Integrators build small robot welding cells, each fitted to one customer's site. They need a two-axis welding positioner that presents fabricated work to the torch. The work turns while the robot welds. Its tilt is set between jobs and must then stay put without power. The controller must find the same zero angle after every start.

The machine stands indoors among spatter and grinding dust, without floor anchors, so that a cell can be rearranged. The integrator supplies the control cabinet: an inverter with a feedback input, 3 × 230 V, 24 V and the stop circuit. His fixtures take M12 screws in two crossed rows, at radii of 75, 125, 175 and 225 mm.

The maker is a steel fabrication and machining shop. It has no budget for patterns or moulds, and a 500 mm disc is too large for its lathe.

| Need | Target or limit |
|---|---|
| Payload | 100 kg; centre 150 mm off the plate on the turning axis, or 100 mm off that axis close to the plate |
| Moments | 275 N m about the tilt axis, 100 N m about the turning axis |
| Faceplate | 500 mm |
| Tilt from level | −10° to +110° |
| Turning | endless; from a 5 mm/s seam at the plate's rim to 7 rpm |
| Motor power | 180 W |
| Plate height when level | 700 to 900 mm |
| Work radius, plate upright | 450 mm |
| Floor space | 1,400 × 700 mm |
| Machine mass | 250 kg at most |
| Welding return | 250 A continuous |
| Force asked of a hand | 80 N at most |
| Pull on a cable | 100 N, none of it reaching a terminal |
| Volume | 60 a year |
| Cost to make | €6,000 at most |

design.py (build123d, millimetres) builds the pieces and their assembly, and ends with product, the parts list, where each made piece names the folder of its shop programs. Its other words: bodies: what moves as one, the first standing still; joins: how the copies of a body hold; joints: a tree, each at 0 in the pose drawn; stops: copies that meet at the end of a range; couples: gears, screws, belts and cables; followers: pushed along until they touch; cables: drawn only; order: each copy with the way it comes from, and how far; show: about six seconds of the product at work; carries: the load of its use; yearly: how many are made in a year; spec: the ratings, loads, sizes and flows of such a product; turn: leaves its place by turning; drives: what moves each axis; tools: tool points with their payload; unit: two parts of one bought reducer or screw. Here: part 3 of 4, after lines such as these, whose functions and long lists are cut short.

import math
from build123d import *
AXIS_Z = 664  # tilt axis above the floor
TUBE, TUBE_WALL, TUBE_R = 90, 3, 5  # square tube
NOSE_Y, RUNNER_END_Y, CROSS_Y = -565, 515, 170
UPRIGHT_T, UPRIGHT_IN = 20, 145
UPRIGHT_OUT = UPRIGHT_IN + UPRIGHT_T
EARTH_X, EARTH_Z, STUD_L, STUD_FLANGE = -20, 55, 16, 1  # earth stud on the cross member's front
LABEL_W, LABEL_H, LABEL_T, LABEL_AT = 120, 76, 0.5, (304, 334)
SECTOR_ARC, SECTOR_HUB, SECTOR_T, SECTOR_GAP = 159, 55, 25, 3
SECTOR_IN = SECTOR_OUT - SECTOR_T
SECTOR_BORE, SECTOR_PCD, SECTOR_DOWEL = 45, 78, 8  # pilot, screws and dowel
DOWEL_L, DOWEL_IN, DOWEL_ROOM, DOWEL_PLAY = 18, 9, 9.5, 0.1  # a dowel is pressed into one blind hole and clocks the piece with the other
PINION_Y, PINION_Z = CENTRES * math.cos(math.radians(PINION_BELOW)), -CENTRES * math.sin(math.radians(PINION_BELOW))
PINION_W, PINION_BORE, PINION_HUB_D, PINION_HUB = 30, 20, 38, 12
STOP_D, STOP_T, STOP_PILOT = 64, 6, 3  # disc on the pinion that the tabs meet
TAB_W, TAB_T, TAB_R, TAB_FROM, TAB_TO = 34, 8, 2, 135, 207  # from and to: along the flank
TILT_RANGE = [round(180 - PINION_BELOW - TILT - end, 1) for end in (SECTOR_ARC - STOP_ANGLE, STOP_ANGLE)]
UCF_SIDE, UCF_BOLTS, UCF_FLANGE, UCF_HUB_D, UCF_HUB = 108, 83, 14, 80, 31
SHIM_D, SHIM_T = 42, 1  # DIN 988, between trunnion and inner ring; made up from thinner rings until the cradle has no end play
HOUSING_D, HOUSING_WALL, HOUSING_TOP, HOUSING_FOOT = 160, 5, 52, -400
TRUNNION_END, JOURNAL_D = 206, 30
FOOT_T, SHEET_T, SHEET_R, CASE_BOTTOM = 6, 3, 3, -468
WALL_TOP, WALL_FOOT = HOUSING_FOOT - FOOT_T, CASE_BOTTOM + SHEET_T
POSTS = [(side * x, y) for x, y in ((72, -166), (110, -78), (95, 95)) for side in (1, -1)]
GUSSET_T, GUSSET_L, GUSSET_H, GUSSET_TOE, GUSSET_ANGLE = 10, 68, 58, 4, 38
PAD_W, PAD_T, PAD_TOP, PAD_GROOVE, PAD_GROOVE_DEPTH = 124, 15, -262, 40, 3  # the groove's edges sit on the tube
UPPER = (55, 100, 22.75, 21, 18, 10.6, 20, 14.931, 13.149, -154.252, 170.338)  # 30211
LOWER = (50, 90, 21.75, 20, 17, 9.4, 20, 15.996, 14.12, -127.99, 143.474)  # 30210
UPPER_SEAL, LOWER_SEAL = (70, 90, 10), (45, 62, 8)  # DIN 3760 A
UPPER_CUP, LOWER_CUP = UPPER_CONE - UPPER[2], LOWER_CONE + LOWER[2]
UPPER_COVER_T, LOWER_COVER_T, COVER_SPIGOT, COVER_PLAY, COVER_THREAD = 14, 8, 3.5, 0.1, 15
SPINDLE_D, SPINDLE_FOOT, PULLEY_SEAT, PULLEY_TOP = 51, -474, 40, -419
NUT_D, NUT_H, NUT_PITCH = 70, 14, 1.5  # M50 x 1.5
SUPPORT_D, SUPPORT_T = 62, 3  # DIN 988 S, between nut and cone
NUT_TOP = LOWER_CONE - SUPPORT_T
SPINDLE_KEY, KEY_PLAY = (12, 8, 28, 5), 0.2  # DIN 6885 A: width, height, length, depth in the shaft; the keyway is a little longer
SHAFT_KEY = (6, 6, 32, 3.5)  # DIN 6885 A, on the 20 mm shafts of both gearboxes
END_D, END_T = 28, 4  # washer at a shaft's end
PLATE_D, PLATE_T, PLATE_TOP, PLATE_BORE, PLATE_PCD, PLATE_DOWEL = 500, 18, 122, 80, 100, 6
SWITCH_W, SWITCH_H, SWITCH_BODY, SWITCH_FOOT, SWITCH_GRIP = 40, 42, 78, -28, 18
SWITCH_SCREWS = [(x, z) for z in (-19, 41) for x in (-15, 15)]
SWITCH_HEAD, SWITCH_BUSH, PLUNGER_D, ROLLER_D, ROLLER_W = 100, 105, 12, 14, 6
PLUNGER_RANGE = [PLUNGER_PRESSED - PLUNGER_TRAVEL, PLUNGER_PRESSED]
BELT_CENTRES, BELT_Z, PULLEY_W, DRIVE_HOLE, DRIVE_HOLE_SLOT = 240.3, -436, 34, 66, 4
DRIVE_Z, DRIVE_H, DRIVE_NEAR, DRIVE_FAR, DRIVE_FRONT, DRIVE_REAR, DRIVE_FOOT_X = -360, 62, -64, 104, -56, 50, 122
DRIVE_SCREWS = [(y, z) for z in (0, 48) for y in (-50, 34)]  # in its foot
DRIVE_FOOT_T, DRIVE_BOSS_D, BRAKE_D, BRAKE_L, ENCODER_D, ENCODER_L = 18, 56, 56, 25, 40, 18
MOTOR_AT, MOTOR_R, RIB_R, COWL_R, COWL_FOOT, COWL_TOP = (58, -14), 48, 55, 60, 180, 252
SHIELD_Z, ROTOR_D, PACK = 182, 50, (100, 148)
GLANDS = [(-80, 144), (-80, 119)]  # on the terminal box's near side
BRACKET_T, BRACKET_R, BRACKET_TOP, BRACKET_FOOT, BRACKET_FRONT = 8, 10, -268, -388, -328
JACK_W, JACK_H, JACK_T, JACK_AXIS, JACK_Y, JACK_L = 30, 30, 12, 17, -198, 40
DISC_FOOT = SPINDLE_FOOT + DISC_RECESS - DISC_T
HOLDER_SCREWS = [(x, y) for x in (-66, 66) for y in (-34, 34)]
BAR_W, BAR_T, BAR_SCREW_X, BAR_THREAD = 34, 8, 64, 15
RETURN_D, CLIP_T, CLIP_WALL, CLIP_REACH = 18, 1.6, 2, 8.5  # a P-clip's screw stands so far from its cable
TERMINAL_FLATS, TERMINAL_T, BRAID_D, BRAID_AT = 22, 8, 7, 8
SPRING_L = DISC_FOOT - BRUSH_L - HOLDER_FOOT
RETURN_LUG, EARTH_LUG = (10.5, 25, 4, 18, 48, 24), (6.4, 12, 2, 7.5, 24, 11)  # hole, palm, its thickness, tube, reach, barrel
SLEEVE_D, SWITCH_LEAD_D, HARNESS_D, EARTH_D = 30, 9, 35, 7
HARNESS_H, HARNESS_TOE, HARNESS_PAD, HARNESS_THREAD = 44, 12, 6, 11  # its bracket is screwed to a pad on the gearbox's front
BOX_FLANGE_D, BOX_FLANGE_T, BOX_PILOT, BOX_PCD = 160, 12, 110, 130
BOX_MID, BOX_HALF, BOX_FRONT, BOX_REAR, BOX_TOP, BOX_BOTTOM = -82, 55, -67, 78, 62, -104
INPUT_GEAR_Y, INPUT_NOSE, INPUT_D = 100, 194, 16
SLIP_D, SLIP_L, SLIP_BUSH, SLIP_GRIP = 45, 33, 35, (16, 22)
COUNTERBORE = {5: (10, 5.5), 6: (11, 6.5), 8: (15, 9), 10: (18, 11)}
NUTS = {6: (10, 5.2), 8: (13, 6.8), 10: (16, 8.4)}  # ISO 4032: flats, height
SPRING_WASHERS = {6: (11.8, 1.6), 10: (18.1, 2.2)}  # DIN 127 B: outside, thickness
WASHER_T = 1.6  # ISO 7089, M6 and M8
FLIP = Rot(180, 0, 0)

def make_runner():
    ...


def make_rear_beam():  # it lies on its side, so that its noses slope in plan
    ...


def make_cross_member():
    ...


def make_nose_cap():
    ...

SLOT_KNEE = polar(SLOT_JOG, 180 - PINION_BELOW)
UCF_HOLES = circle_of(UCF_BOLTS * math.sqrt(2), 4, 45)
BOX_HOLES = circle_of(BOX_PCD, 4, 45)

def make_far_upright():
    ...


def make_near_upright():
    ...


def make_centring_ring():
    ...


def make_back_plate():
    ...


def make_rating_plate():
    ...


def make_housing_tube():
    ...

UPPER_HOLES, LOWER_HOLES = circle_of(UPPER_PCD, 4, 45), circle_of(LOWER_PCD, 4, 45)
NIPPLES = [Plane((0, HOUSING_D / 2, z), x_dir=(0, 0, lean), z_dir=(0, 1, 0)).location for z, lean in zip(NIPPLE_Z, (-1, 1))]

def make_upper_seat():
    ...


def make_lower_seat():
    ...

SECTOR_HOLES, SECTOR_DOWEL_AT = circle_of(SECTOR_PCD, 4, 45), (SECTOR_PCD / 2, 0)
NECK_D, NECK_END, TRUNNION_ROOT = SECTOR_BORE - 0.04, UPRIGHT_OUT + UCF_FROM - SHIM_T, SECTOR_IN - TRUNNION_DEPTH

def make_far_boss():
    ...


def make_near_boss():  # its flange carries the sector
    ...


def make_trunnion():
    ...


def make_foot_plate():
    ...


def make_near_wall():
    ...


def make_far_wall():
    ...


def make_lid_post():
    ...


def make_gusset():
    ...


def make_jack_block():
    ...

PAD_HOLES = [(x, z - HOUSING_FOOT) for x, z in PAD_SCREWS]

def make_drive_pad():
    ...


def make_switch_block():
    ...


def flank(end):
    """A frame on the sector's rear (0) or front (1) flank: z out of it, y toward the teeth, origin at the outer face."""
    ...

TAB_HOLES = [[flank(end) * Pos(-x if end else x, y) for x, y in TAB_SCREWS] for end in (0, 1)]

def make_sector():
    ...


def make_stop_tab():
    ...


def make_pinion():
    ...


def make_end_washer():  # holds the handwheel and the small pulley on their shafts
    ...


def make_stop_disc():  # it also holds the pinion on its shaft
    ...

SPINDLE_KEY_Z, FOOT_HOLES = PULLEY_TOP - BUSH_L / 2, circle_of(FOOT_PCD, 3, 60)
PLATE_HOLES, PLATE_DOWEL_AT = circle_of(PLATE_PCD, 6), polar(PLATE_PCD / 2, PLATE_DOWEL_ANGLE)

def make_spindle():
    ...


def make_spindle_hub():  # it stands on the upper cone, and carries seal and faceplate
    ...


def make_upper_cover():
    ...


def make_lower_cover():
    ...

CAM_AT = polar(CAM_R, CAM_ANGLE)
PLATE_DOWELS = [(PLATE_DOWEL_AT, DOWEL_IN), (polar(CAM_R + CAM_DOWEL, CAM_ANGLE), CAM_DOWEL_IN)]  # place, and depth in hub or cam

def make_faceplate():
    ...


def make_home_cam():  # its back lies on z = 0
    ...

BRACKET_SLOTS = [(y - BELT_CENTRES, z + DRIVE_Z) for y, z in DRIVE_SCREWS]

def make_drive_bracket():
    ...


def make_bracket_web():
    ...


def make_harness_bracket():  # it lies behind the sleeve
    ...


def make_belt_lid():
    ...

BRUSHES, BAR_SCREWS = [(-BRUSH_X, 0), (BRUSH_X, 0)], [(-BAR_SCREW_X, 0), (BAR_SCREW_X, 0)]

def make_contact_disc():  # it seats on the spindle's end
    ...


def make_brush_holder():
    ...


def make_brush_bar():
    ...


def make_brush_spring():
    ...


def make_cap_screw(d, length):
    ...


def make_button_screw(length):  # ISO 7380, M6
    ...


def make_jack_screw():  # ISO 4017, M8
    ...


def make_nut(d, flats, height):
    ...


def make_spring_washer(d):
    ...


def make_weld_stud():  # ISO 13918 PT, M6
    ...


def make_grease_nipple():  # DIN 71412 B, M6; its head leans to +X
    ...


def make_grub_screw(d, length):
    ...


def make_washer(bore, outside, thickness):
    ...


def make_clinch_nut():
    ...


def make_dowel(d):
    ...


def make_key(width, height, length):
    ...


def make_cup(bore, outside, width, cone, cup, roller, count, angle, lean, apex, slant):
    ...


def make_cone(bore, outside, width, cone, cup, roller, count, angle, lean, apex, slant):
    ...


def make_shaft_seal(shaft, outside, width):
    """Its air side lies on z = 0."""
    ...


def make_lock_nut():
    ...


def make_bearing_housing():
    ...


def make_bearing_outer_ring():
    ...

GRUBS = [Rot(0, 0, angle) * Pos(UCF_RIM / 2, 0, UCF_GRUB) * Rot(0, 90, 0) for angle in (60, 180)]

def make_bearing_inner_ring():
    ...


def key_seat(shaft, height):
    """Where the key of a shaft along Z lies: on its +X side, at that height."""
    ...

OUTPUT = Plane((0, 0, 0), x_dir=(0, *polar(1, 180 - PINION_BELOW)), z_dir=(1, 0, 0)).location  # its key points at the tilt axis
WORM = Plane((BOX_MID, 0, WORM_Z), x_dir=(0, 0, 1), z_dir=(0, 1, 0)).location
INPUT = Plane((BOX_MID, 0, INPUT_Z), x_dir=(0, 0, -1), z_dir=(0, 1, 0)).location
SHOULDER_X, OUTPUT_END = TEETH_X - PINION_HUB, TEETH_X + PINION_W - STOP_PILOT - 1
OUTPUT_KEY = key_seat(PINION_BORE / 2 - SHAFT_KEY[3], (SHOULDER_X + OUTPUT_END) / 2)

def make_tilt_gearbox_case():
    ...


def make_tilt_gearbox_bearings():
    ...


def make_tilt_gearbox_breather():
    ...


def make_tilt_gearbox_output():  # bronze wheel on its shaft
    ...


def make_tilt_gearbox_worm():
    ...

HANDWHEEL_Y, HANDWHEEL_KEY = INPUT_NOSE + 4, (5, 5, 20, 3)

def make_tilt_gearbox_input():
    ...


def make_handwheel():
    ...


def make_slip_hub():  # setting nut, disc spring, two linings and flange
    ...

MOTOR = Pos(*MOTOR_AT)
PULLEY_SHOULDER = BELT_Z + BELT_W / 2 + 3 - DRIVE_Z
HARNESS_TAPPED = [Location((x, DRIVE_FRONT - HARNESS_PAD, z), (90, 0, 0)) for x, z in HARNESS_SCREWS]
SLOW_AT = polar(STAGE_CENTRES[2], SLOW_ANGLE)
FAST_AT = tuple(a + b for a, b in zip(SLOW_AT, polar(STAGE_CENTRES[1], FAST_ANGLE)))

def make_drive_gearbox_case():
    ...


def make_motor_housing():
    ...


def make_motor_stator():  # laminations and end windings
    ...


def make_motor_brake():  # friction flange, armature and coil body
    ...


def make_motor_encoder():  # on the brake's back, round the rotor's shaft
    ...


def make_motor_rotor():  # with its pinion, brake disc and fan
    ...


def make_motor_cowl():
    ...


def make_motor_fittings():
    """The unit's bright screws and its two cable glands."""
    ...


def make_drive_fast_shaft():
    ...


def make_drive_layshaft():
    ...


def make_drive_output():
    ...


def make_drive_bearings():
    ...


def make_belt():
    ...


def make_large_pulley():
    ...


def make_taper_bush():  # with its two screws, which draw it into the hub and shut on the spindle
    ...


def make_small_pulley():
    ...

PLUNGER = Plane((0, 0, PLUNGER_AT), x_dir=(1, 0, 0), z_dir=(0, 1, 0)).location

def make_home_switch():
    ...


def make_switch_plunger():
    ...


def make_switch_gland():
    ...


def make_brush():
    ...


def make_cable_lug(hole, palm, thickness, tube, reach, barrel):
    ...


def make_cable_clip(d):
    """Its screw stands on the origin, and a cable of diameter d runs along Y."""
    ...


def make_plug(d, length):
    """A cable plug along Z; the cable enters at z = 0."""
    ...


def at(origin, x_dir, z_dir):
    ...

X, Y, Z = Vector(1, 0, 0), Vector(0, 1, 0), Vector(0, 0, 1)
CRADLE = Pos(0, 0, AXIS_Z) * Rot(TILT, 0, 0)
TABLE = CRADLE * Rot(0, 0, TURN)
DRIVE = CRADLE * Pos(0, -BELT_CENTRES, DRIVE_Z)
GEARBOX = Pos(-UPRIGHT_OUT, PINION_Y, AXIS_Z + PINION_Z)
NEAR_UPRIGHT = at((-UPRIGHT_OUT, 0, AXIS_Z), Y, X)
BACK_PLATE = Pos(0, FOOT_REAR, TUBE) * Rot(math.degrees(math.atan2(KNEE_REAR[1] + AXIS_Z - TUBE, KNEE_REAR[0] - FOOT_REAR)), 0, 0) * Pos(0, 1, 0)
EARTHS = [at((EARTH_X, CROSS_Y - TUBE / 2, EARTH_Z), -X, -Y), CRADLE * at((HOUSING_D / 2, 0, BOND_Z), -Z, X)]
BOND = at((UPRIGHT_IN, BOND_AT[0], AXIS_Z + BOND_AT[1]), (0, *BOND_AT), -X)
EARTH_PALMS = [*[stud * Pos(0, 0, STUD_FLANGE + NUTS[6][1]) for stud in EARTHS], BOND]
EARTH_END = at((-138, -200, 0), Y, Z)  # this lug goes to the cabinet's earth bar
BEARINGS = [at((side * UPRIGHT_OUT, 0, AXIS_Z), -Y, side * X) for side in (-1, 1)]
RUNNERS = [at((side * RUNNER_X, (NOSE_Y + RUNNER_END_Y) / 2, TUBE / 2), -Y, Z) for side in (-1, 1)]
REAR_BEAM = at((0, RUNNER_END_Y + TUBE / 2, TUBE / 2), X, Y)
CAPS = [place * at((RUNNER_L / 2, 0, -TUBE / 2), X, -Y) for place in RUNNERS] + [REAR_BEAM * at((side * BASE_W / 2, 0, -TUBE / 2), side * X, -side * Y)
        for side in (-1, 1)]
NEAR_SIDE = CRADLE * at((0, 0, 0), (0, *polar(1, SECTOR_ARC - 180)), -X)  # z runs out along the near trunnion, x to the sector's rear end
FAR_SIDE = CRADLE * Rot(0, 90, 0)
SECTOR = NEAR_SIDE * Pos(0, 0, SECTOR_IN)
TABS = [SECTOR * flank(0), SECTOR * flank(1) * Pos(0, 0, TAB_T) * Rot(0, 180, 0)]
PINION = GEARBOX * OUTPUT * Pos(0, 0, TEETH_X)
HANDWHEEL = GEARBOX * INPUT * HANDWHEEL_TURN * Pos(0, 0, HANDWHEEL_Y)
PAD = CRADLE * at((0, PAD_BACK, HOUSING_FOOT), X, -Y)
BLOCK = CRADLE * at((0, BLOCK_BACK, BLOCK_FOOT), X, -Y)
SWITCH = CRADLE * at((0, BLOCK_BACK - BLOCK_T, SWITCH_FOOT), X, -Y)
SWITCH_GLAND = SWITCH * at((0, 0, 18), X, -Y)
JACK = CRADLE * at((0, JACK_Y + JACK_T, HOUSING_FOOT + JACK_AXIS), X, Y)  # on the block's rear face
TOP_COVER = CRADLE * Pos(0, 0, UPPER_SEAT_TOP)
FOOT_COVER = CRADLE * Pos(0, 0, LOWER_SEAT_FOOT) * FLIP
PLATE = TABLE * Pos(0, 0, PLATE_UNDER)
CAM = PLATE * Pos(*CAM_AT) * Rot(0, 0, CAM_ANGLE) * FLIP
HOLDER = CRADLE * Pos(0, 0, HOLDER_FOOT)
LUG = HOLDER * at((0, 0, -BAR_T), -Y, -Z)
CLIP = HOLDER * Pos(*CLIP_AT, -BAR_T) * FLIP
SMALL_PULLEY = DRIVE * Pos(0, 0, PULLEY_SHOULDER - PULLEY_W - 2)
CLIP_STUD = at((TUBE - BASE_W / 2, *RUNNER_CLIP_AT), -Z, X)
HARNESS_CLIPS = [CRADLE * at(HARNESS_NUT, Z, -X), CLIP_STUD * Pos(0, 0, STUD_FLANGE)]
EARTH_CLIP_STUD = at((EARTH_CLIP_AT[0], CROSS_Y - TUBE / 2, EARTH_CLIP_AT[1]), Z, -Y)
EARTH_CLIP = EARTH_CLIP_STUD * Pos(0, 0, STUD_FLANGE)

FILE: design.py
PLUG_SIZES = {"welding": (40, 85), "motor": (26, 70), "encoder": (20, 55), "switch": (26, 60)}  # they lie behind the near runner
PLUGS = {name: at((x, y, PLUG_SIZES[name][0] / 2), Z, heading)
         for name, x, y, heading in (("welding", -81, -385, Y), ("motor", -46, -375, Y), ("encoder", -20, -375, Y), ("switch", -60, -262, X))}

if __name__ == "__main__":
    m6, m8, m10 = make_cap_screw(6, 20), make_cap_screw(8, 20), make_cap_screw(10, 30)
    m8_long, m6_long, m5 = make_cap_screw(8, 30), make_cap_screw(6, 80), make_cap_screw(5, 25)
    m6_short, m8_drive, m10_short, button = make_cap_screw(6, 16), make_cap_screw(8, 25), make_cap_screw(10, 25), make_button_screw(20)
    runner, cap, gusset, post, tab, spring = make_runner(), make_nose_cap(), make_gusset(), make_lid_post(), make_stop_tab(), make_brush_spring()
    housing, outer_ring, inner_ring, grub = make_bearing_housing(), make_bearing_outer_ring(), make_bearing_inner_ring(), make_grub_screw(6, 5)
    key, washer, end_washer, brush = make_key(*SHAFT_KEY[:3]), make_washer(8.4, 16, WASHER_T), make_end_washer(), make_brush()
    small_washer, clinch_nut = make_washer(6.4, 12, WASHER_T), make_clinch_nut()
    m6_nut, terminal, m6_stub, clip_screw = make_nut(6, *NUTS[6]), make_nut(6, TERMINAL_FLATS, TERMINAL_T), make_cap_screw(6, 12), make_cap_screw(6, 10)
    stud, earth_lug, earth_washer, harness_clip = make_weld_stud(), make_cable_lug(*EARTH_LUG), make_spring_washer(6), make_cable_clip(HARNESS_D)
    ring, trunnion, shim, nipple, plate_dowel = make_centring_ring(), make_trunnion(), make_washer(JOURNAL_D, SHIM_D, SHIM_T), make_grease_nipple(), make_dowel(PLATE_DOWEL)
    assembly = Compound(children=[
        *[place * runner for place in RUNNERS],  # Runner
        REAR_BEAM * make_rear_beam(),  # Rear beam-1
        Pos(0, CROSS_Y, TUBE / 2) * make_cross_member(),  # Cross member-1
        *[place * cap for place in CAPS],  # Nose cap
        NEAR_UPRIGHT * make_near_upright(),  # Near upright-1
        at((UPRIGHT_IN, 0, AXIS_Z), Y, X) * make_far_upright(),  # Far upright-1
        BACK_PLATE * make_back_plate(),  # Back plate-1
        *[place * stud for place in EARTHS],  # Earth stud
        *[place * Pos(0, 0, STUD_FLANGE) * m6_nut for place in EARTHS],  # Earth nut
        *[place * earth_lug for place in (*EARTH_PALMS, EARTH_END)],  # Earth lug
        *[place * Pos(0, 0, EARTH_LUG[2]) * earth_washer for place in EARTH_PALMS],  # Earth washer
        *[place * Pos(0, 0, EARTH_LUG[2] + SPRING_WASHERS[6][1]) * m6_nut for place in EARTH_PALMS[:2]],  # Earth nut
        BOND * Pos(0, 0, EARTH_LUG[2] + SPRING_WASHERS[6][1]) * m6_stub,  # Bond screw-1
        at((-UPRIGHT_OUT, *LABEL_AT), -Y, -X) * make_rating_plate(),  # Rating plate-1
        *[place * ring for place in BEARINGS],  # Centring ring
        *[place * housing for place in BEARINGS],  # Flange bearing housing
        *[place * outer_ring for place in BEARINGS],  # Flange bearing outer ring
        *[place * inner_ring for place in BEARINGS],  # Flange bearing inner ring
        *[place * hole * grub for place in BEARINGS for hole in GRUBS],  # Grub screw
        *[place * Pos(x, y, UCF_FLANGE) * m10 for place in BEARINGS for x, y in UCF_HOLES],  # Bearing screw
        GEARBOX * make_tilt_gearbox_case(),  # Tilt gearbox case-1
        GEARBOX * make_tilt_gearbox_bearings(),  # Tilt gearbox bearings-1
        GEARBOX * Pos(BOX_MID, -38, BOX_TOP + 1) * make_tilt_gearbox_breather(),  # Tilt gearbox breather-1
        GEARBOX * OUTPUT * make_tilt_gearbox_output(),  # Worm wheel-1
        GEARBOX * WORM * make_tilt_gearbox_worm(),  # Worm-1
        GEARBOX * INPUT * make_tilt_gearbox_input(),  # Input shaft-1
        *[NEAR_UPRIGHT * Pos(PINION_Y + x, PINION_Z + y, UPRIGHT_T - COUNTERBORE[8][1]) * m8_long for x, y in BOX_HOLES],  # Gearbox screw
        GEARBOX * OUTPUT * OUTPUT_KEY * key,  # Shaft key-1
        PINION * make_pinion(),  # Pinion-1
        PINION * Pos(0, 0, PINION_W) * make_stop_disc(),  # Stop disc-1
        PINION * Pos(0, 0, PINION_W + STOP_T) * button,  # Shaft end screw-1
        HANDWHEEL * key_seat(INPUT_D / 2 - HANDWHEEL_KEY[3], 12) * make_key(*HANDWHEEL_KEY[:3]),  # Handwheel key-1
        HANDWHEEL * make_handwheel(),  # Handwheel-1
        HANDWHEEL * make_slip_hub(),  # Slip hub-1
        HANDWHEEL * Pos(0, 0, SLIP_L) * end_washer,  # End washer-1
        HANDWHEEL * Pos(0, 0, SLIP_L + END_T) * button,  # Shaft end screw-2
        CRADLE * make_housing_tube(),  # Housing tube-1
        CRADLE * make_upper_seat(),  # Upper seat-1
        CRADLE * make_lower_seat(),  # Lower seat-1
        *[CRADLE * place * nipple for place in NIPPLES],  # Grease nipple
        NEAR_SIDE * make_near_boss(),  # Near boss-1
        FAR_SIDE * make_far_boss(),  # Far boss-1
        *[side * trunnion for side in (NEAR_SIDE, FAR_SIDE)],  # Trunnion
        *[side * Pos(0, 0, NECK_END) * shim for side in (NEAR_SIDE, FAR_SIDE)],  # Trunnion shim
        CRADLE * Pos(0, 0, WALL_TOP) * make_foot_plate(),  # Foot plate-1
        CRADLE * Pos(0, 0, WALL_FOOT) * make_near_wall(),  # Near wall-1
        CRADLE * Pos(0, 0, WALL_FOOT) * make_far_wall(),  # Far wall-1
        *[CRADLE * Pos(x, y, WALL_FOOT) * post for x, y in POSTS],  # Lid post
        *[CRADLE * Rot(0, 0, angle) * at((HOUSING_D / 2, GUSSET_T / 2, HOUSING_FOOT), X, -Y) * gusset
          for angle in (GUSSET_ANGLE, 180 - GUSSET_ANGLE, 180 + GUSSET_ANGLE, -GUSSET_ANGLE)],  # Gusset
        PAD * make_drive_pad(),  # Drive pad-1
        BLOCK * make_switch_block(),  # Switch block-1
        CRADLE * at((0, JACK_Y + JACK_T, HOUSING_FOOT), X, -Y) * make_jack_block(),  # Jack block-1
        SECTOR * make_sector(),  # Sector-1
        NEAR_SIDE * Pos(*SECTOR_DOWEL_AT, SECTOR_IN - DOWEL_IN) * make_dowel(SECTOR_DOWEL),  # Sector dowel-1
        *[SECTOR * Pos(x, y, SECTOR_T - COUNTERBORE[10][1]) * m10_short for x, y in SECTOR_HOLES],  # Sector screw
        *[place * tab for place in TABS],  # Stop tab
        *[SECTOR * hole * Pos(0, 0, TAB_T) * m6 for holes in TAB_HOLES for hole in holes],  # Tab screw
        CRADLE * Pos(0, 0, UPPER_CUP) * make_cup(*UPPER),  # Upper bearing cup-1
        TABLE * Pos(0, 0, UPPER_CUP) * make_cone(*UPPER),  # Upper bearing cone-1
        CRADLE * Pos(0, 0, LOWER_CUP) * FLIP * make_cup(*LOWER),  # Lower bearing cup-1
        TABLE * Pos(0, 0, LOWER_CUP) * FLIP * make_cone(*LOWER),  # Lower bearing cone-1
        TABLE * make_spindle(),  # Spindle-1
        TABLE * make_spindle_hub(),  # Spindle hub-1

        TABLE * Pos(0, 0, NUT_TOP) * make_washer(LOWER[0], SUPPORT_D, SUPPORT_T),  # Support washer-1
        TABLE * Pos(0, 0, NUT_TOP) * FLIP * make_lock_nut(),  # Lock nut-1
        TOP_COVER * make_upper_cover(),  # Upper cover-1
        TOP_COVER * Pos(0, 0, UPPER_COVER_T - 0.5) * FLIP * make_shaft_seal(*UPPER_SEAL),  # Upper seal-1
        FOOT_COVER * make_lower_cover(),  # Lower cover-1
        FOOT_COVER * Pos(0, 0, LOWER_COVER_T - 0.5) * FLIP * make_shaft_seal(*LOWER_SEAL),  # Lower seal-1
        *[TOP_COVER * Pos(x, y, UPPER_COVER_T - COUNTERBORE[6][1]) * m6 for x, y in UPPER_HOLES],  # Cover screw
        *[FOOT_COVER * Pos(x, y, LOWER_COVER_T) * m6 for x, y in LOWER_HOLES],  # Cover screw
        TABLE * key_seat(PULLEY_SEAT / 2 - SPINDLE_KEY[3], SPINDLE_KEY_Z) * make_key(*SPINDLE_KEY[:3]),  # Spindle key-1
        TABLE * Pos(0, 0, PULLEY_TOP) * make_large_pulley(),  # Large pulley-1
        TABLE * Pos(0, 0, PULLEY_TOP) * make_taper_bush(),  # Taper bush-1
        TABLE * Pos(0, 0, DISC_FOOT) * make_contact_disc(),  # Contact disc-1
        *[TABLE * Pos(x, y, DISC_FOOT) * FLIP * button for x, y in FOOT_HOLES],  # Disc screw
        PLATE * make_faceplate(),  # Faceplate-1
        *[PLATE * Pos(*place, -sunk) * plate_dowel for place, sunk in PLATE_DOWELS],  # Plate dowel
        *[PLATE * Pos(x, y, PLATE_T - COUNTERBORE[6][1]) * m6 for x, y in PLATE_HOLES],  # Plate screw
        CAM * make_home_cam(),  # Home cam-1
        PLATE * Pos(*CAM_AT, PLATE_T - COUNTERBORE[6][1]) * m6,  # Cam screw-1
        SWITCH * make_home_switch(),  # Home switch-1
        SWITCH * PLUNGER * make_switch_plunger(),  # Switch plunger-1
        SWITCH_GLAND * make_switch_gland(),  # Switch gland-1
        *[SWITCH * Pos(x, z - SWITCH_FOOT, SWITCH_GRIP) * m5 for x, z in SWITCH_SCREWS],  # Switch screw
        CRADLE * make_drive_bracket(),  # Drive bracket-1
        CRADLE * Pos(0, 0, BRACKET_TOP) * make_bracket_web(),  # Bracket web-1
        *[PAD * Pos(x, y, PAD_T + BRACKET_T) * washer for x, y in PAD_HOLES],  # Bracket washer
        *[PAD * Pos(x, y, PAD_T + BRACKET_T + WASHER_T) * m8 for x, y in PAD_HOLES],  # Bracket screw
        DRIVE * make_drive_gearbox_case(),  # Drive gearbox case-1
        DRIVE * make_drive_bearings(),  # Drive bearings-1
        DRIVE * make_drive_output(),  # Drive output shaft-1
        DRIVE * Pos(*SLOW_AT) * make_drive_layshaft(),  # Drive layshaft-1
        DRIVE * Pos(*FAST_AT) * make_drive_fast_shaft(),  # Drive fast shaft-1
        DRIVE * MOTOR * make_motor_housing(),  # Motor housing-1
        DRIVE * MOTOR * make_motor_stator(),  # Motor stator-1
        DRIVE * MOTOR * make_motor_rotor(),  # Motor rotor-1
        DRIVE * MOTOR * Pos(0, 0, SHIELD_Z) * make_motor_brake(),  # Motor brake-1
        DRIVE * MOTOR * Pos(0, 0, SHIELD_Z + BRAKE_L) * make_motor_encoder(),  # Motor encoder-1
        DRIVE * MOTOR * make_motor_cowl(),  # Motor cowl-1
        DRIVE * make_motor_fittings(),  # Motor glands and screws-1
        *[CRADLE * at((DRIVE_FOOT_X + BRACKET_T, y, z), Y, X) * washer for y, z in BRACKET_SLOTS],  # Drive washer
        *[CRADLE * at((DRIVE_FOOT_X + BRACKET_T + WASHER_T, y, z), Y, X) * m8_drive for y, z in BRACKET_SLOTS],  # Drive screw
        JACK * Pos(0, 0, DRIVE_BOSS_D / 2 - BELT_CENTRES + JACK_L - JACK_Y - JACK_T) * make_jack_screw(),  # Jack screw-1
        JACK * make_nut(8, *NUTS[8]),  # Jack nut-1
        DRIVE * key_seat(PINION_BORE / 2 - SHAFT_KEY[3], BELT_Z - DRIVE_Z) * key,  # Shaft key-2
        SMALL_PULLEY * make_small_pulley(),  # Small pulley-1
        SMALL_PULLEY * FLIP * end_washer,  # End washer-2
        SMALL_PULLEY * FLIP * Pos(0, 0, END_T) * button,  # Shaft end screw-3
        CRADLE * Pos(0, 0, BELT_Z) * make_belt(),  # Timing belt-1
        CRADLE * Pos(0, 0, CASE_BOTTOM) * make_belt_lid(),  # Belt lid-1
        *[CRADLE * Pos(x, y, WALL_FOOT) * clinch_nut for x, y in HOLDER_SCREWS],  # Clinch nut
        *[CRADLE * Pos(x, y, CASE_BOTTOM) * FLIP * m6 for x, y in POSTS],  # Lid screw
        HOLDER * make_brush_holder(),  # Brush holder-1
        *[HOLDER * Pos(x, y) * FLIP * small_washer for x, y in HOLDER_SCREWS],  # Holder washer
        *[HOLDER * Pos(x, y, -WASHER_T) * FLIP * m6_long for x, y in HOLDER_SCREWS],  # Holder screw
        *[HOLDER * Pos(x, y, SPRING_L) * brush for x, y in BRUSHES],  # Brush
        *[HOLDER * Pos(x, y) * terminal for x, y in BRUSHES],  # Brush terminal
        *[HOLDER * Pos(x, y, -BAR_T) * FLIP * m6_short for x, y in BRUSHES],  # Terminal screw
        *[HOLDER * Pos(x, y) * spring for x, y in BRUSHES],  # Brush spring
        HOLDER * Pos(0, 0, -BAR_T) * make_brush_bar(),  # Brush bar-1
        *[HOLDER * Pos(x, y, -BAR_T) * FLIP * m6 for x, y in BAR_SCREWS],  # Bar screw
        HOLDER * m10_short,  # Lug screw-1
        LUG * make_cable_lug(*RETURN_LUG),  # Cable lug-1
        LUG * Pos(0, 0, RETURN_LUG[2]) * make_spring_washer(10),  # Lug washer-1
        LUG * Pos(0, 0, RETURN_LUG[2] + SPRING_WASHERS[10][1]) * make_nut(10, *NUTS[10]),  # Lug nut-1
        CLIP * make_cable_clip(RETURN_D),  # Cable clip-1
        *[place * Pos(0, 0, CLIP_T) * clip_screw for place in (CLIP, HARNESS_CLIPS[0])],  # Clip screw
        CRADLE * make_harness_bracket(),  # Harness bracket-1
        HARNESS_CLIPS[0] * Pos(0, 0, -SHEET_T) * FLIP * clinch_nut,  # Clinch nut-5
        *[DRIVE * hole * Pos(0, 0, SHEET_T) * m6_stub for hole in HARNESS_TAPPED],  # Harness screw
        *[place * harness_clip for place in HARNESS_CLIPS],  # Harness clip
        CLIP_STUD * stud,  # Clip stud-1
        HARNESS_CLIPS[1] * Pos(0, 0, CLIP_T) * m6_nut,  # Clip nut-1
        EARTH_CLIP_STUD * stud,  # Clip stud-2
        EARTH_CLIP * make_cable_clip(EARTH_D),  # Earth clip-1
        EARTH_CLIP * Pos(0, 0, CLIP_T) * m6_nut,  # Clip nut-2
        PLUGS["motor"] * make_plug(*PLUG_SIZES["motor"]),  # Motor plug-1
        PLUGS["encoder"] * make_plug(*PLUG_SIZES["encoder"]),  # Encoder plug-1
        PLUGS["switch"] * make_plug(*PLUG_SIZES["switch"]),  # Switch plug-1
        PLUGS["welding"] * make_plug(*PLUG_SIZES["welding"]),  # Welding plug-1
    ])


# ================================================================ product
def spot(place, *point):
    return [round(v, 3) for v in (place * Pos(*point)).position]


def way(place, *direction):
    return [round(v, 6) for v in (place * Pos(*direction)).position - place.position]


def copies(name, last, first=1):
    return [f"{name}-{k}" for k in range(first, last + 1)]


def made(name, material, finish):
    return {name: {"folder": name.lower().replace(" ", "_"), "material": material, "finish": finish}}


def bought(name, what, material, finish, grams, **more):
    return {name: {"bought": what, "material": material, "finish": finish, "grams": grams, **more}}


def screws(size, *names, finish="blackened steel"):
    return {name: {"bought": f"ISO4762 {size}", "finish": finish} for name in names}


def tapped(d, pitch, places, depth):
    return [{"male": False, "d": d, "pitch": pitch, "from": spot(place, 0, 0, 0), "to": spot(place, 0, 0, -depth)} for place in places]


GREY, ORANGE, S235, S355 = "#9c9ca1 paint", "#ff7f0e paint", "mild steel S235", "structural steel S355"
UCF = "four-bolt flange ball bearing, size 206, bore 30, 19.5 kN, with centring recess 76.2, tapped for two M6 grub screws"
TILT_GEARBOX = "self-locking spur and worm gearbox 40:1, flange 160, output 90 N m"
GEARED_MOTOR = ("three-stage parallel-shaft gearbox 80:1, output 50 N m, with IEC 63 induction motor 0.18 kW, 1350 rpm, 230/400 V, for inverters to 100 Hz, "
                "PTC thermistors, spring-applied brake 0.5 N m, 24 V, and incremental encoder of 1024 lines, 24 V")
SWITCH_UNIT = "roller plunger limit switch with offset head, mounting holes 30 x 60, 1 NO + 1 NC, 24 V, IP66, with M20 gland"
LARGE_PULLEY = "timing pulley HTD 8M, 90 teeth, 30 mm belt, 34 wide, with taper bush 2012, bore 40, keyway"
WELD_STUD = "weld stud M6 x 16, ISO 13918 PT, steel 4.8, copper plated"
HANDWHEEL_UNIT = "three-spoke handwheel 180 with handle, on a friction slip hub of 2 to 10 N m, bore 16 with keyway"
BRUSH_UNIT = "copper-graphite earthing brush 32 x 36, 150 A, with 25 mm2 braid and tapped terminal"
UPPER_BEARING, LOWER_BEARING = "taper roller bearing 30211, 55 x 100 x 22.75", "taper roller bearing 30210, 50 x 90 x 21.75"

PIECES = [
    *[made(name, S235, GREY) for name in ("Runner", "Rear beam", "Cross member", "Nose cap", "Near upright", "Far upright", "Back plate")],
    *[made(name, S235, ORANGE) for name in ("Housing tube", "Foot plate", "Near wall", "Far wall", "Lid post", "Gusset", "Drive pad", "Switch block",
                                            "Jack block", "Drive bracket", "Bracket web", "Belt lid")],
    *[made(name, S355, ORANGE) for name in ("Upper seat", "Lower seat", "Near boss", "Far boss")],
    made("Trunnion", "steel C45", ORANGE),
    made("Stop tab", "wear steel 450 HB", ORANGE),
    made("Rating plate", "aluminium 5052-H32", "#c9d1d4 paint"),
    made("Sector", "steel C45", ORANGE),
    made("Pinion", "case-hardening steel 16MnCr5", "blackened steel"),
    made("Stop disc", "steel C45", "blackened steel"),
    made("Spindle", "steel C45", "bright steel"),
    made("Spindle hub", "steel C45", "bright steel"),
    made("Centring ring", S235, "blackened steel"),
    made("Harness bracket", S235, "zinc steel"),
    made("Upper cover", "aluminium 6061-T6", ORANGE),
    made("Lower cover", "aluminium 6061-T6", "aluminium"),
    made("Faceplate", S355, "bright steel"),
    made("Home cam", S235, "zinc steel"),
    made("End washer", S235, "zinc steel"),
    made("Contact disc", "copper", "copper"),
    made("Brush bar", "copper", "copper"),
    made("Brush holder", "phenolic laminate", "#6b4226 plastic"),
    made("Brush spring", "stainless steel 304", "stainless steel"),
    bought("Flange bearing housing", UCF, "cast iron", "#7f8b8b paint", 790),
    bought("Flange bearing outer ring", UCF, "bearing steel 100Cr6 with rubber seals", "blackened steel", 170),
    bought("Flange bearing inner ring", UCF, "bearing steel 100Cr6", "bright steel", 140, threads=tapped(6, 1, GRUBS, 5)),
    bought("Tilt gearbox case", TILT_GEARBOX, "cast iron", "#7397a3 paint", 8200,
           threads=tapped(8, 1.25, [at((0, y, z), Y, X) for y, z in BOX_HOLES], BOX_FLANGE_T)),
    bought("Tilt gearbox bearings", TILT_GEARBOX, "bearing steel 100Cr6", "bright steel", 500),
    bought("Tilt gearbox breather", TILT_GEARBOX, "brass", "nickel-plated", 12),
    bought("Worm wheel", TILT_GEARBOX, "tin bronze on a steel shaft", "bronze", 2100, threads=tapped(6, 1, [Pos(0, 0, OUTPUT_END)], 18)),
    bought("Worm", TILT_GEARBOX, "case-hardening steel 16MnCr5", "ground steel", 1050),
    bought("Input shaft", TILT_GEARBOX, "case-hardening steel 16MnCr5", "ground steel", 920, threads=tapped(6, 1, [Pos(0, 0, HANDWHEEL_Y + SLIP_L - 1)], 20)),
    bought("Handwheel", HANDWHEEL_UNIT, "aluminium", "chrome", 540),
    bought("Slip hub", HANDWHEEL_UNIT, "steel with dry linings", "zinc steel", 290),
    bought("Drive gearbox case", GEARED_MOTOR, "aluminium", "aluminium", 1590,
           threads=tapped(8, 1.25, [at((DRIVE_FOOT_X, y, z), Y, X) for y, z in DRIVE_SCREWS], DRIVE_FOOT_T) + tapped(6, 1, HARNESS_TAPPED, HARNESS_THREAD)),
    bought("Drive bearings", GEARED_MOTOR, "bearing steel 100Cr6", "bright steel", 250),
    bought("Drive output shaft", GEARED_MOTOR, "case-hardening steel 16MnCr5", "ground steel", 750,
           threads=tapped(6, 1, [Pos(0, 0, PULLEY_SHOULDER - PULLEY_W - 1) * FLIP], 20)),
    bought("Drive layshaft", GEARED_MOTOR, "case-hardening steel 16MnCr5", "ground steel", 120),
    bought("Drive fast shaft", GEARED_MOTOR, "case-hardening steel 16MnCr5", "ground steel", 55),
    bought("Motor housing", GEARED_MOTOR, "aluminium", "aluminium", 1050),
    bought("Motor stator", GEARED_MOTOR, "electrical steel and copper", "copper", 1900),
    bought("Motor rotor", GEARED_MOTOR, "steel C45", "steel", 1000),
    bought("Motor brake", GEARED_MOTOR, S235, "zinc steel", 380),
    bought("Motor encoder", GEARED_MOTOR, "aluminium", "black anodised aluminium", 80),
    bought("Motor cowl", GEARED_MOTOR, "mild steel", "black paint", 200),
    bought("Motor glands and screws", GEARED_MOTOR, "brass", "nickel-plated", 70),
    bought("Upper bearing cup", UPPER_BEARING, "bearing steel 100Cr6", "ground steel", 231),
    bought("Upper bearing cone", UPPER_BEARING, "bearing steel 100Cr6", "ground steel", 469),
    bought("Lower bearing cup", LOWER_BEARING, "bearing steel 100Cr6", "ground steel", 178),
    bought("Lower bearing cone", LOWER_BEARING, "bearing steel 100Cr6", "ground steel", 362),
    bought("Upper seal", "rotary shaft seal 70 x 90 x 10, type A, nbr", "rubber", "black rubber", 55),
    bought("Lower seal", "rotary shaft seal 45 x 62 x 8, type A, nbr", "rubber", "black rubber", 24),
    bought("Lock nut", "self-locking slotted bearing nut GUK M50 x 1.5", "steel", "zinc steel", 165, threads=tapped(LOWER[0], NUT_PITCH, [Pos(0, 0, NUT_H)], NUT_H)),
    bought("Support washer", "support washer 50 x 62 x 3, hardened steel, DIN 988 S", "hardened steel", "bright steel", 25),
    bought("Trunnion shim", "shim ring 30 x 42 x 1, steel, DIN 988", "steel strip, cold rolled", "steel", 5.3),
    bought("Grease nipple", "grease nipple M6, DIN 71412 B, 45 degrees", "zinc steel", "zinc steel", 6.1,
           threads=[{"male": True, "d": 6, "pitch": 1, "from": [0, 0, -5.5], "to": [0, 0, 0]}]),
    bought("Large pulley", LARGE_PULLEY, "cast iron", "blackened steel", 3450),
    bought("Taper bush", LARGE_PULLEY, "cast iron", "bright steel", 550),
    bought("Small pulley", "timing pulley HTD 8M, 22 teeth, 30 mm belt, 36 wide over its flanges, bore 20, keyway", "steel C45", "blackened steel", 520),
    bought("Timing belt", "timing belt HTD 8M, 8 mm pitch, 30 wide, endless, 960 long, 120 teeth, high-power grade for 1800 N", "rubber", "black rubber", 138, flexible=True),
    bought("Shaft key", "parallel key DIN6885 A 6 x 6 x 32, steel C45", "steel C45", "bright steel", 9),
    bought("Handwheel key", "parallel key DIN6885 A 5 x 5 x 20, steel C45", "steel C45", "bright steel", 4),
    bought("Spindle key", "parallel key DIN6885 A 12 x 8 x 28, steel C45", "steel C45", "bright steel", 19),
    bought("Sector dowel", "hardened dowel pin 8 m6 x 18, steel, ISO 8734", "hardened steel", "ground steel", 7),
    bought("Plate dowel", "hardened dowel pin 6 m6 x 18, steel, ISO 8734", "hardened steel", "ground steel", 4),
    bought("Home switch", SWITCH_UNIT, "zinc", "#2159b0 paint", 230),
    bought("Switch plunger", SWITCH_UNIT, "hardened steel", "bright steel", 35),
    bought("Switch gland", SWITCH_UNIT, "PA6", "black plastic", 8),
    bought("Brush", BRUSH_UNIT, "copper-graphite", "#5a4036 paint", 156),
    bought("Brush terminal", BRUSH_UNIT, "copper", "copper", 28, threads=tapped(6, 1, [Pos(0, 0, TERMINAL_T)], TERMINAL_T)),
    bought("Cable clip", "rubber-lined P-clip DIN 3016, 18 x 15, M6", "steel and rubber", "zinc steel", 13),
    bought("Harness clip", "rubber-lined P-clip DIN 3016, 35 x 15, M6", "steel and rubber", "black rubber", 23),
    bought("Earth clip", "rubber-lined P-clip DIN 3016, 7 x 15, M6", "steel and rubber", "zinc steel", 7),
    bought("Lug washer", "spring lock washer M10, DIN 127 B, 10.2 x 18.1 x 2.2", "zinc steel", "zinc steel", 2.6),
    bought("Earth washer", "spring lock washer M6, DIN 127 B, 6.1 x 11.8 x 1.6", "zinc steel", "zinc steel", 0.9),
    *[bought(name, WELD_STUD, S235, "copper plated steel", 3, threads=[{"male": True, "d": 6, "pitch": 1, "from": [0, 0, STUD_FLANGE], "to": [0, 0, STUD_L]}])
      for name in ("Earth stud", "Clip stud")],
    bought("Earth lug", "bare ring terminal 16 mm2, M6", "copper, tinned", "tin", 4.9),
    bought("Cable lug", "bare ring terminal 95 mm2, M10", "copper, tinned", "tin", 50),
    bought("Motor plug", "screened motor plug M23, keyed, 5 pins and earth, 630 V, 20 A, IP67", "zinc", "nickel-plated", 110),
    bought("Encoder plug", "circular cable plug M12 A, 8 pins, straight, 30 V, 2 A", "PA6", "black plastic", 23),
    bought("Switch plug", "signal plug M23, keyed, 6 pins, 150 V, 8 A, IP67", "zinc", "nickel-plated", 80),
    bought("Welding plug", "welding cable plug 70-95 mm2, keyed bayonet, 500 A at 60% duty", "brass and rubber", "black rubber", 190),
    {"Grub screw": {"bought": "ISO4026 M6x5", "finish": "blackened steel"}, "Holder washer": {"bought": "ISO7089 M6"}},
    {"Drive washer": {"bought": "ISO7089 M8"}, "Bracket washer": {"bought": "ISO7089 M8"}, "Clip nut": {"bought": "ISO4032 M6"}},
    {"Clinch nut": {"bought": "CLINCH M6"}, "Earth nut": {"bought": "ISO4032 M6"}, "Jack nut": {"bought": "ISO4032 M8"}, "Lug nut": {"bought": "ISO4032 M10"}},
    {"Jack screw": {"bought": f"ISO4017 M8x{JACK_L}"}, "Shaft end screw": {"bought": "ISO7380 M6x20"}, "Disc screw": {"bought": "ISO7380 M6x20"}},
    screws("M10x30", "Bearing screw"),
    screws("M10x25", "Sector screw"),
    screws("M10x25", "Lug screw", finish="zinc steel"),  # screwed through the bar, it is the lug's stud
    screws("M8x30", "Gearbox screw"),
    screws("M8x25", "Drive screw"),
    screws("M8x20", "Bracket screw"),
    screws("M6x80", "Holder screw"),
    screws("M6x20", "Tab screw", "Cover screw", "Lid screw", "Bar screw"),
    screws("M6x20", "Plate screw", "Cam screw", finish="zinc steel"),
    screws("M6x16", "Terminal screw", finish="zinc steel"),
    screws("M6x12", "Bond screw", "Harness screw", finish="zinc steel"),
    screws("M6x10", "Clip screw", finish="zinc steel"),
    screws("M5x25", "Switch screw", finish="zinc steel"),
]

TILT_BOX = ["Tilt gearbox case-1", "Tilt gearbox bearings-1", "Tilt gearbox breather-1", "Worm wheel-1", "Worm-1", "Input shaft-1"]
DRIVE_FIXED = ["Drive gearbox case-1", "Drive bearings-1", "Motor housing-1", "Motor stator-1", "Motor brake-1", "Motor encoder-1", "Motor cowl-1",
               "Motor glands and screws-1"]
WELDMENT = ["Housing tube-1", "Upper seat-1", "Lower seat-1", "Near boss-1", "Far boss-1", "Foot plate-1", "Near wall-1", "Far wall-1",
            *copies("Lid post", 6), *copies("Gusset", 4), "Drive pad-1", "Switch block-1", "Jack block-1"]
BODIES = {
    "frame": ["Runner-1", "Runner-2"],
    "cradle": [*WELDMENT, *DRIVE_FIXED, *copies("Flange bearing inner ring", 2), *copies("Grub screw", 4), "Sector-1", "Sector dowel-1", *copies("Sector screw", 4),
               *copies("Stop tab", 2), *copies("Tab screw", 4), *copies("Trunnion", 2), *copies("Trunnion shim", 2), *copies("Grease nipple", 2),
               "Earth stud-2", "Earth nut-2", "Earth lug-2", "Earth washer-2", "Earth nut-4",
               "Harness bracket-1", *copies("Harness screw", 2), "Harness clip-1", *copies("Bracket washer", 4),
               "Upper bearing cup-1", "Lower bearing cup-1", "Upper cover-1", "Lower cover-1", "Upper seal-1", "Lower seal-1", *copies("Cover screw", 8),
               "Home switch-1", "Switch gland-1", *copies("Switch screw", 4), "Jack screw-1", "Jack nut-1",
               "Drive bracket-1", "Bracket web-1", *copies("Bracket screw", 4), *copies("Drive washer", 4), *copies("Drive screw", 4), "Timing belt-1", "Belt lid-1",
               *copies("Clinch nut", 5), *copies("Lid screw", 6),
               "Brush holder-1", *copies("Holder washer", 4), *copies("Holder screw", 4), *copies("Brush", 2), *copies("Brush spring", 2), "Brush bar-1",
               *copies("Brush terminal", 2), *copies("Terminal screw", 2),
               *copies("Bar screw", 2), "Cable lug-1", "Lug screw-1", "Lug washer-1", "Lug nut-1", "Cable clip-1", *copies("Clip screw", 2)],
    "table": ["Spindle-1", "Spindle hub-1", "Upper bearing cone-1", "Lower bearing cone-1", "Support washer-1", "Lock nut-1", "Spindle key-1", "Large pulley-1",
              "Taper bush-1", "Contact disc-1", *copies("Disc screw", 3),
              "Faceplate-1", *copies("Plate dowel", 2), *copies("Plate screw", 6), "Home cam-1", "Cam screw-1"],
    "plunger": ["Switch plunger-1"],
    "pinion": ["Worm wheel-1", "Shaft key-1", "Pinion-1", "Stop disc-1", "Shaft end screw-1"],
    "worm": ["Worm-1"],
    "handwheel": ["Input shaft-1", "Handwheel key-1", "Slip hub-1", "Handwheel-1", "End washer-1", "Shaft end screw-2"],
    "drive output": ["Drive output shaft-1", "Shaft key-2", "Small pulley-1", "End washer-2", "Shaft end screw-3"],
    "layshaft": ["Drive layshaft-1"],
    "fast shaft": ["Drive fast shaft-1"],
    "rotor": ["Motor rotor-1"],
}
WELDS = [  # MAG fillet welds; the walls' seams, the tube's ends and the nose caps are butt-welded and dressed flush
    *[(runner, piece) for runner in copies("Runner", 2) for piece in ("Rear beam-1", "Cross member-1")],
    *zip(copies("Nose cap", 4), ("Runner-1", "Runner-2", "Rear beam-1", "Rear beam-1")),
    ("Near upright-1", "Runner-1"), ("Far upright-1", "Runner-2"), ("Back plate-1", "Near upright-1"), ("Back plate-1", "Far upright-1"),
    *[(piece, "Housing tube-1") for piece in ("Upper seat-1", "Lower seat-1", "Near boss-1", "Far boss-1", *copies("Gusset", 4), "Drive pad-1",
                                              "Switch block-1")],
    *[(piece, "Foot plate-1") for piece in ("Lower seat-1", "Near wall-1", "Far wall-1", *copies("Lid post", 6), *copies("Gusset", 4), "Drive pad-1",
                                            "Jack block-1")],
    ("Near wall-1", "Far wall-1"), ("Bracket web-1", "Drive bracket-1"),
    ("Earth stud-1", "Cross member-1"), ("Earth stud-2", "Housing tube-1"), ("Clip stud-1", "Runner-1"),  # by stud gun
    ("Clip stud-2", "Cross member-1"),  # likewise
]
PRESSED = [("Upper bearing cup-1", "Upper seat-1"), ("Lower bearing cup-1", "Lower seat-1"), ("Upper bearing cone-1", "Spindle-1"),
           ("Lower bearing cone-1", "Spindle-1"), ("Spindle hub-1", "Spindle-1"), ("Upper seal-1", "Upper cover-1"), ("Lower seal-1", "Lower cover-1"),
           ("Trunnion-1", "Near boss-1"), ("Trunnion-2", "Far boss-1"),
           ("Sector dowel-1", "Near boss-1"), ("Plate dowel-1", "Spindle hub-1"), ("Plate dowel-2", "Home cam-1"),
           *[(nut, "Belt lid-1") for nut in copies("Clinch nut", 4)], ("Clinch nut-5", "Harness bracket-1")]
LOCKED = [
    *zip(copies("Shaft end screw", 3), ("Worm wheel-1", "Input shaft-1", "Drive output shaft-1")), ("Cam screw-1", "Home cam-1"),
    *[(screw, "Spindle-1") for screw in copies("Disc screw", 3)], *[(screw, "Sector-1") for screw in copies("Tab screw", 4)],
    *zip(copies("Holder screw", 4), copies("Clinch nut", 4)),
]
ABOVE, BELOW, FRONT = (way(CRADLE, *direction) for direction in (Z, -Z, -Y))
LEFT, RIGHT, TOP, BACK = [-1, 0, 0], [1, 0, 0], [0, 0, 1], [0, 1, 0]


def hinge(name, on, moves, place, axis, **more):
    return {"name": name, "type": "hinge", "on": on, "moves": moves, "at": spot(place, 0, 0, 0), "axis": axis, **more}


def put(what, side=None, travel=0):
    return {"put": what if isinstance(what, list) else [what], **({"from": side, "travel": travel} if side else {})}


def group(name, *steps):
    return {"group": name, "steps": list(steps)}


def on_cradle(*points, place=CRADLE):
    return [("cradle", Vector(spot(place, *point))) for point in points]


def on_frame(*points, place=Pos()):
    return [("frame", Vector(spot(place, *point))) for point in points]


def in_clip(d, out=0):
    """Where a cable enters and leaves a P-clip of size d, so far out from the clip's axis."""
    return [(d / 2 + CLIP_REACH, y, d / 2 + CLIP_WALL + out) for y in (-8, 8)]


def from_lug(lug, out):
    """Where a cable ends in a lug, and how far it runs straight on."""
    return [(x, 0, lug[3] / 2) for x in (lug[4] - lug[5] + 3, lug[4] + out)]


def cable(d, finish, route):
    points = [point for _, point in route]
    ways = [((b - p).normalized() if b != p else Vector()) + ((p - a).normalized() if a != p else Vector())
            for a, p, b in zip(points[:1] + points, points, points[1:] + points[-1:])]
    return {"d": d, "finish": finish,
            "through": [[body, [round(v, 1) for v in point], [round(v, 3) for v in heading.normalized()]] for (body, point), heading in zip(route, ways)]}


ORDER = [
    put(copies("Runner", 2)), put("Cross member-1", TOP, 100), put("Rear beam-1", BACK, 20),
    put(copies("Nose cap", 2), [0, -1, 0], 50), put("Nose cap-3", LEFT, 50), put("Nose cap-4", RIGHT, 50),
    put(["Near upright-1", "Far upright-1"], TOP, 20), put("Back plate-1", BACK, 40),
    put("Clip stud-1", RIGHT, 20),
    *[put(what, way(EARTHS[0], *Z), 20) for what in ("Earth stud-1", "Earth nut-1", "Earth lug-1", "Earth washer-1", "Earth nut-3")], put("Rating plate-1", LEFT, 10),
    *[put(what, way(EARTH_CLIP, *Z), 20) for what in ("Clip stud-2", "Earth clip-1", "Clip nut-2")],
    *[put(what, LEFT, 20) for what in ("Earth lug-3", "Earth washer-3", "Bond screw-1")],
    group("tilt gearbox",
          put(TILT_BOX), put("Shaft key-1", way(PINION, *X), 10), put("Pinion-1", RIGHT, 50), put("Stop disc-1", RIGHT, 15), put("Shaft end screw-1", RIGHT, 30)),
    put("@tilt gearbox", LEFT, 90), put(copies("Gearbox screw", 4), RIGHT, 45),
    put("Handwheel key-1", way(HANDWHEEL, *X), 10), put(["Slip hub-1", "Handwheel-1"], BACK, 45), put("End washer-1", BACK, 10), put("Shaft end screw-2", BACK, 30),
    group("spindle",
          put("Spindle-1"), put("Spindle hub-1", BELOW, 590), put("Plate dowel-1", ABOVE, 20),
          group("upper cover", put("Upper cover-1"), put("Upper seal-1", ABOVE, 15)), put("@upper cover", BELOW, 580),
          put("Upper bearing cone-1", BELOW, 560)),
    group("cradle",
          put("Foot plate-1"), put("Lower seat-1", ABOVE, 20), put(copies("Lid post", 6), BELOW, 20), put("Near wall-1", BELOW, 70), put("Far wall-1", BELOW, 70),
          put("Housing tube-1", ABOVE, 60),
          *[put(f"Gusset-{k + 1}", ABOVE, 70) for k in range(4)], put("Drive pad-1", ABOVE, 150), put("Jack block-1", ABOVE, 10),
          put("Upper seat-1", ABOVE, 40), put("Near boss-1", LEFT, 30), put("Far boss-1", RIGHT, 30), put("Switch block-1", FRONT, 20),
          *[put(what, RIGHT, 20) for what in ("Earth stud-2", "Earth nut-2", "Earth lug-2", "Earth washer-2", "Earth nut-4")],
          put("Trunnion-1", LEFT, 50), put("Trunnion-2", RIGHT, 50), put(copies("Grease nipple", 2), way(CRADLE, *Y), 10),
          put("Upper bearing cup-1", ABOVE, 40), put("Lower bearing cup-1", BELOW, 120),
          put("@spindle", ABOVE, 560), put(copies("Cover screw", 4), ABOVE, 30),
          put("Lower bearing cone-1", BELOW, 120), put("Support washer-1", BELOW, 100), put("Lock nut-1", BELOW, 100),
          group("lower cover", put("Lower cover-1"), put("Lower seal-1", BELOW, 15)), put("@lower cover", BELOW, 80), put(copies("Cover screw", 8, 5), BELOW, 75),
          put("Spindle key-1", way(TABLE, *X), 12), put(["Large pulley-1", "Taper bush-1"], BELOW, 60),
          group("bracket", put("Drive bracket-1"), put("Bracket web-1", ABOVE, 15)), put("@bracket", ABOVE, 60),
          put(copies("Bracket washer", 4), FRONT, 10), put(copies("Bracket screw", 4), FRONT, 30),
          group("geared motor",
                put([*DRIVE_FIXED, "Drive output shaft-1", "Drive layshaft-1", "Drive fast shaft-1", "Motor rotor-1"]),
                put("Shaft key-2", RIGHT, 10), put("Small pulley-1", BELOW, 45), put("End washer-2", BELOW, 10), put("Shaft end screw-3", BELOW, 30)),
          {"put": ["@geared motor"], "path": [way(CRADLE, 0, 0, 66), way(CRADLE, 0, -220, 0)]},
          put(copies("Drive washer", 4), RIGHT, 10), put(copies("Drive screw", 4), RIGHT, 30),
          {"put": ["Timing belt-1"], "in_place": "wound"},  # the endless belt is slid on from below with the drive slackened
          group("jack", put("Jack screw-1"), put("Jack nut-1", FRONT, JACK_L)), put("@jack", way(JACK, *Z), 30),
          group("lid", put("Belt lid-1"), put(copies("Clinch nut", 4), ABOVE, 10)), put("@lid", BELOW, 20), put(copies("Lid screw", 6), BELOW, 30),
          put("Contact disc-1", BELOW, 20), put(copies("Disc screw", 3), BELOW, 35),
          put("Brush holder-1", BELOW, 25), put(copies("Holder washer", 4), BELOW, 10), put(copies("Holder screw", 4), BELOW, 85),
          group("brush set",
                put("Brush bar-1"), put("Lug screw-1", ABOVE, 30), put(copies("Brush spring", 2), ABOVE, 10),
                put([*copies("Brush", 2), *copies("Brush terminal", 2)], ABOVE, 30), put(copies("Terminal screw", 2), BELOW, 25)),
          put("@brush set", BELOW, 70), put(copies("Bar screw", 2), BELOW, 30),
          *[put(what, BELOW, 25) for what in ("Cable lug-1", "Lug washer-1", "Lug nut-1", "Cable clip-1", "Clip screw-1")],
          group("harness bracket", put("Harness bracket-1"), put("Clinch nut-5", RIGHT, 10)), put("@harness bracket", FRONT, 20),
          put(copies("Harness screw", 2), FRONT, 20), put("Harness clip-1", LEFT, 20), put("Clip screw-2", LEFT, 20),
          put("Sector dowel-1", LEFT, 25), put("Sector-1", LEFT, 100), put(copies("Sector screw", 4), LEFT, 45),
          *[put(what, way(SECTOR * flank(end), *Z), 30) for end in (0, 1) for what in (f"Stop tab-{end + 1}", copies("Tab screw", 2 * end + 2, 2 * end + 1))],
          put(["Home switch-1", "Switch plunger-1", "Switch gland-1"], FRONT, 20), put(copies("Switch screw", 4), FRONT, 55)),
    {"put": ["@cradle"], "path": [[0, *SLOT_KNEE], [0, 0, 620]]},
    *[step for k, side in ((1, LEFT), (2, RIGHT)) for step in (
        put(f"Trunnion shim-{k}", side, 50), put(f"Centring ring-{k}", side, 50),
        put([f"Flange bearing {part}-{k}" for part in ("housing", "outer ring", "inner ring")], side, 50),
        put(copies("Bearing screw", 4 * k, 4 * k - 3), side, 40),
        *[put(f"Grub screw-{2 * k - 1 + n}", way(BEARINGS[k - 1] * hole, *Z), 8) for n, hole in enumerate(GRUBS)])],
    group("faceplate", put("Faceplate-1"), group("cam", put("Home cam-1"), put("Plate dowel-2", ABOVE, 15)), put("@cam", BELOW, 15), put("Cam screw-1", ABOVE, 30)),
    put("@faceplate", ABOVE, 30), put(copies("Plate screw", 6), ABOVE, 30),
    put("Harness clip-2", RIGHT, 20), put("Clip nut-1", RIGHT, 20),
    put(["Motor plug-1", "Encoder plug-1", "Switch plug-1", "Welding plug-1", "Earth lug-4"], TOP, 100),
]

# The fabric sleeve leaves the cradle in front of the gearbox and lies loose in three turns between the runners.
# Its top turn pays out the 0.6 m that full tilt asks; here the turns' points are given on the frame
SLEEVE_OUT, LEAD_OUT = (SLEEVE_D - HARNESS_D) / 2, (HARNESS_D - SWITCH_LEAD_D) / 2  # where the two lie in a clip
SLEEVE_MOUTH = on_cradle((-6, -326, -277), (12, -356, -293))
SLEEVE = (on_cradle(*in_clip(HARNESS_D, SLEEVE_OUT)[::-1], place=HARNESS_CLIPS[0])
          + on_frame((45, -132, 141), (88, -178, 118), (135, -251, 110), (188, -340, 107), (198, -430, 107), (135, -510, 104), (49, -547, 88), (-35, -532, 72),
                     (-92, -480, 62), (-112, -385, 60), (-116, -270, 52), (-85, -175, 42), (0, -128, 44), (90, -150, 52), (130, -235, 62), (130, -345, 68),
                     (128, -439, 54), (101, -515, 34), (35, -562, 17), (-50, -555, 15), (-115, -490, 15))
          + on_frame(*in_clip(HARNESS_D, SLEEVE_OUT), place=HARNESS_CLIPS[1])
          + on_frame((-120, -275, 15), (-55, -195, 15), (45, -172, 15), (118, -230, 22), (132, -335, 30), (112, -440, 20), (45, -508, 15), (-20, -512, 15), (-62, -470, 16)))
TO_PLUG = {name: on_frame((0, 0, -15), (0, 0, 0), place=place) for name, place in PLUGS.items()}
GLAND_X = MOTOR_AT[0] - 52
GLAND_LOOPS = [(-15, -320, -225), (-24, -321, -246)], [(-13, -321, -254)]
LEADS = [on_cradle(*[(x, y - BELT_CENTRES, z + DRIVE_Z) for x in (GLAND_X + 12, GLAND_X)], *loop) + SLEEVE_MOUTH for (y, z), loop in zip(GLANDS, GLAND_LOOPS)]
RETURN = (on_cradle(*from_lug(RETURN_LUG, 0), place=LUG) + on_cradle(*in_clip(RETURN_D), place=CLIP)
          + on_cradle((-8, -125, -551), (-20, -175, -538), (-20, -236, -514), (-16, -295, -478), (4, -334, -405), (16, -342, -345), (21, -358, -311)))
EARTH_LEAD = (on_frame(*from_lug(EARTH_LUG, 0), place=EARTH_PALMS[0]) + on_frame(*in_clip(EARTH_D), place=EARTH_CLIP)
              + on_frame((-114, 115, 49), (-131, 100, 44), (-137, 78, 35), (-138, 42, 16), (-138, 8, 7), (-138, -28, 5))
              + on_frame(*from_lug(EARTH_LUG, 20)[::-1], place=EARTH_END))
BOND_STRAP = (on_frame(*from_lug(EARTH_LUG, 10), place=BOND) + on_cradle((134, 82, -195), (112, 62, -228), (92, 22, -205))  # its loop is slack over the whole tilt
              + on_cradle(*from_lug(EARTH_LUG, 20)[::-1], place=EARTH_PALMS[1]))
SWITCH_LEAD = (on_cradle((0, 0, 0), (0, 0, 18), place=SWITCH_GLAND)
               + on_cradle((-10, -155, -90), (-22, -214, -140), (-30, -291, -187), (-24, -342, -234), (-6, -366, -280))
               + on_cradle(*in_clip(HARNESS_D, LEAD_OUT)[::-1], place=HARNESS_CLIPS[0])
               + on_frame((-4, -150, 137), (-24, -222, 122), (-35, -320, 98), (-58, -410, 90), (-104, -410, 90), (-122, -335, 86), (-60, -252, 80),
                          (35, -222, 82), (58, -270, 76), (30, -330, 66), (-18, -425, 50), (-62, -470, 40), (-108, -445, 28))
               + on_frame(*in_clip(HARNESS_D, LEAD_OUT), place=HARNESS_CLIPS[1]) + on_frame((-108, -300, 24)))

product = {
    "name": "Two-axis welding positioner",
    "yearly": 60,
    "pieces": {name: piece for entry in PIECES for name, piece in entry.items()},
    "bodies": BODIES,
    "joins": [*[[*pair, "weld"] for pair in WELDS], *[[*pair, "press"] for pair in PRESSED],
              ["Taper bush-1", "Spindle-1", "clamp"], *[[*pair, "glue"] for pair in [*LOCKED, ("Rating plate-1", "Near upright-1")]]],

    "joints": [
        hinge("tilt", "frame", "cradle", CRADLE, RIGHT, range=TILT_RANGE, holds_by=["Tilt gearbox case-1", "Worm wheel-1"]),
        hinge("turn", "cradle", "table", CRADLE, ABOVE),
        hinge("pinion", "frame", "pinion", PINION, RIGHT),
        hinge("worm", "frame", "worm", GEARBOX * WORM, BACK),
        hinge("handwheel", "frame", "handwheel", HANDWHEEL, BACK),
        hinge("drive output", "cradle", "drive output", DRIVE, ABOVE),
        hinge("layshaft", "cradle", "layshaft", DRIVE * Pos(*SLOW_AT), ABOVE),
        hinge("fast shaft", "cradle", "fast shaft", DRIVE * Pos(*FAST_AT), ABOVE),
        hinge("rotor", "cradle", "rotor", DRIVE * MOTOR, ABOVE),
        {"name": "plunger", "type": "slide", "on": "cradle", "moves": "plunger", "at": spot(SWITCH * PLUNGER, 0, 0, SWITCH_HEAD), "axis": ABOVE, "range": PLUNGER_RANGE},
    ],
    "stops": [{"joint": "tilt", "at": end, "between": [tab, "Stop disc-1"]} for end, tab in zip(TILT_RANGE, copies("Stop tab", 2))]
             + [{"joint": "plunger", "at": end, "between": ["Switch plunger-1", "Home switch-1"]} for end in PLUNGER_RANGE],
    "followers": [{"joint": "plunger", "between": ["Switch plunger-1", "Home cam-1"], "toward": 1}],  # the switch's own spring lifts it
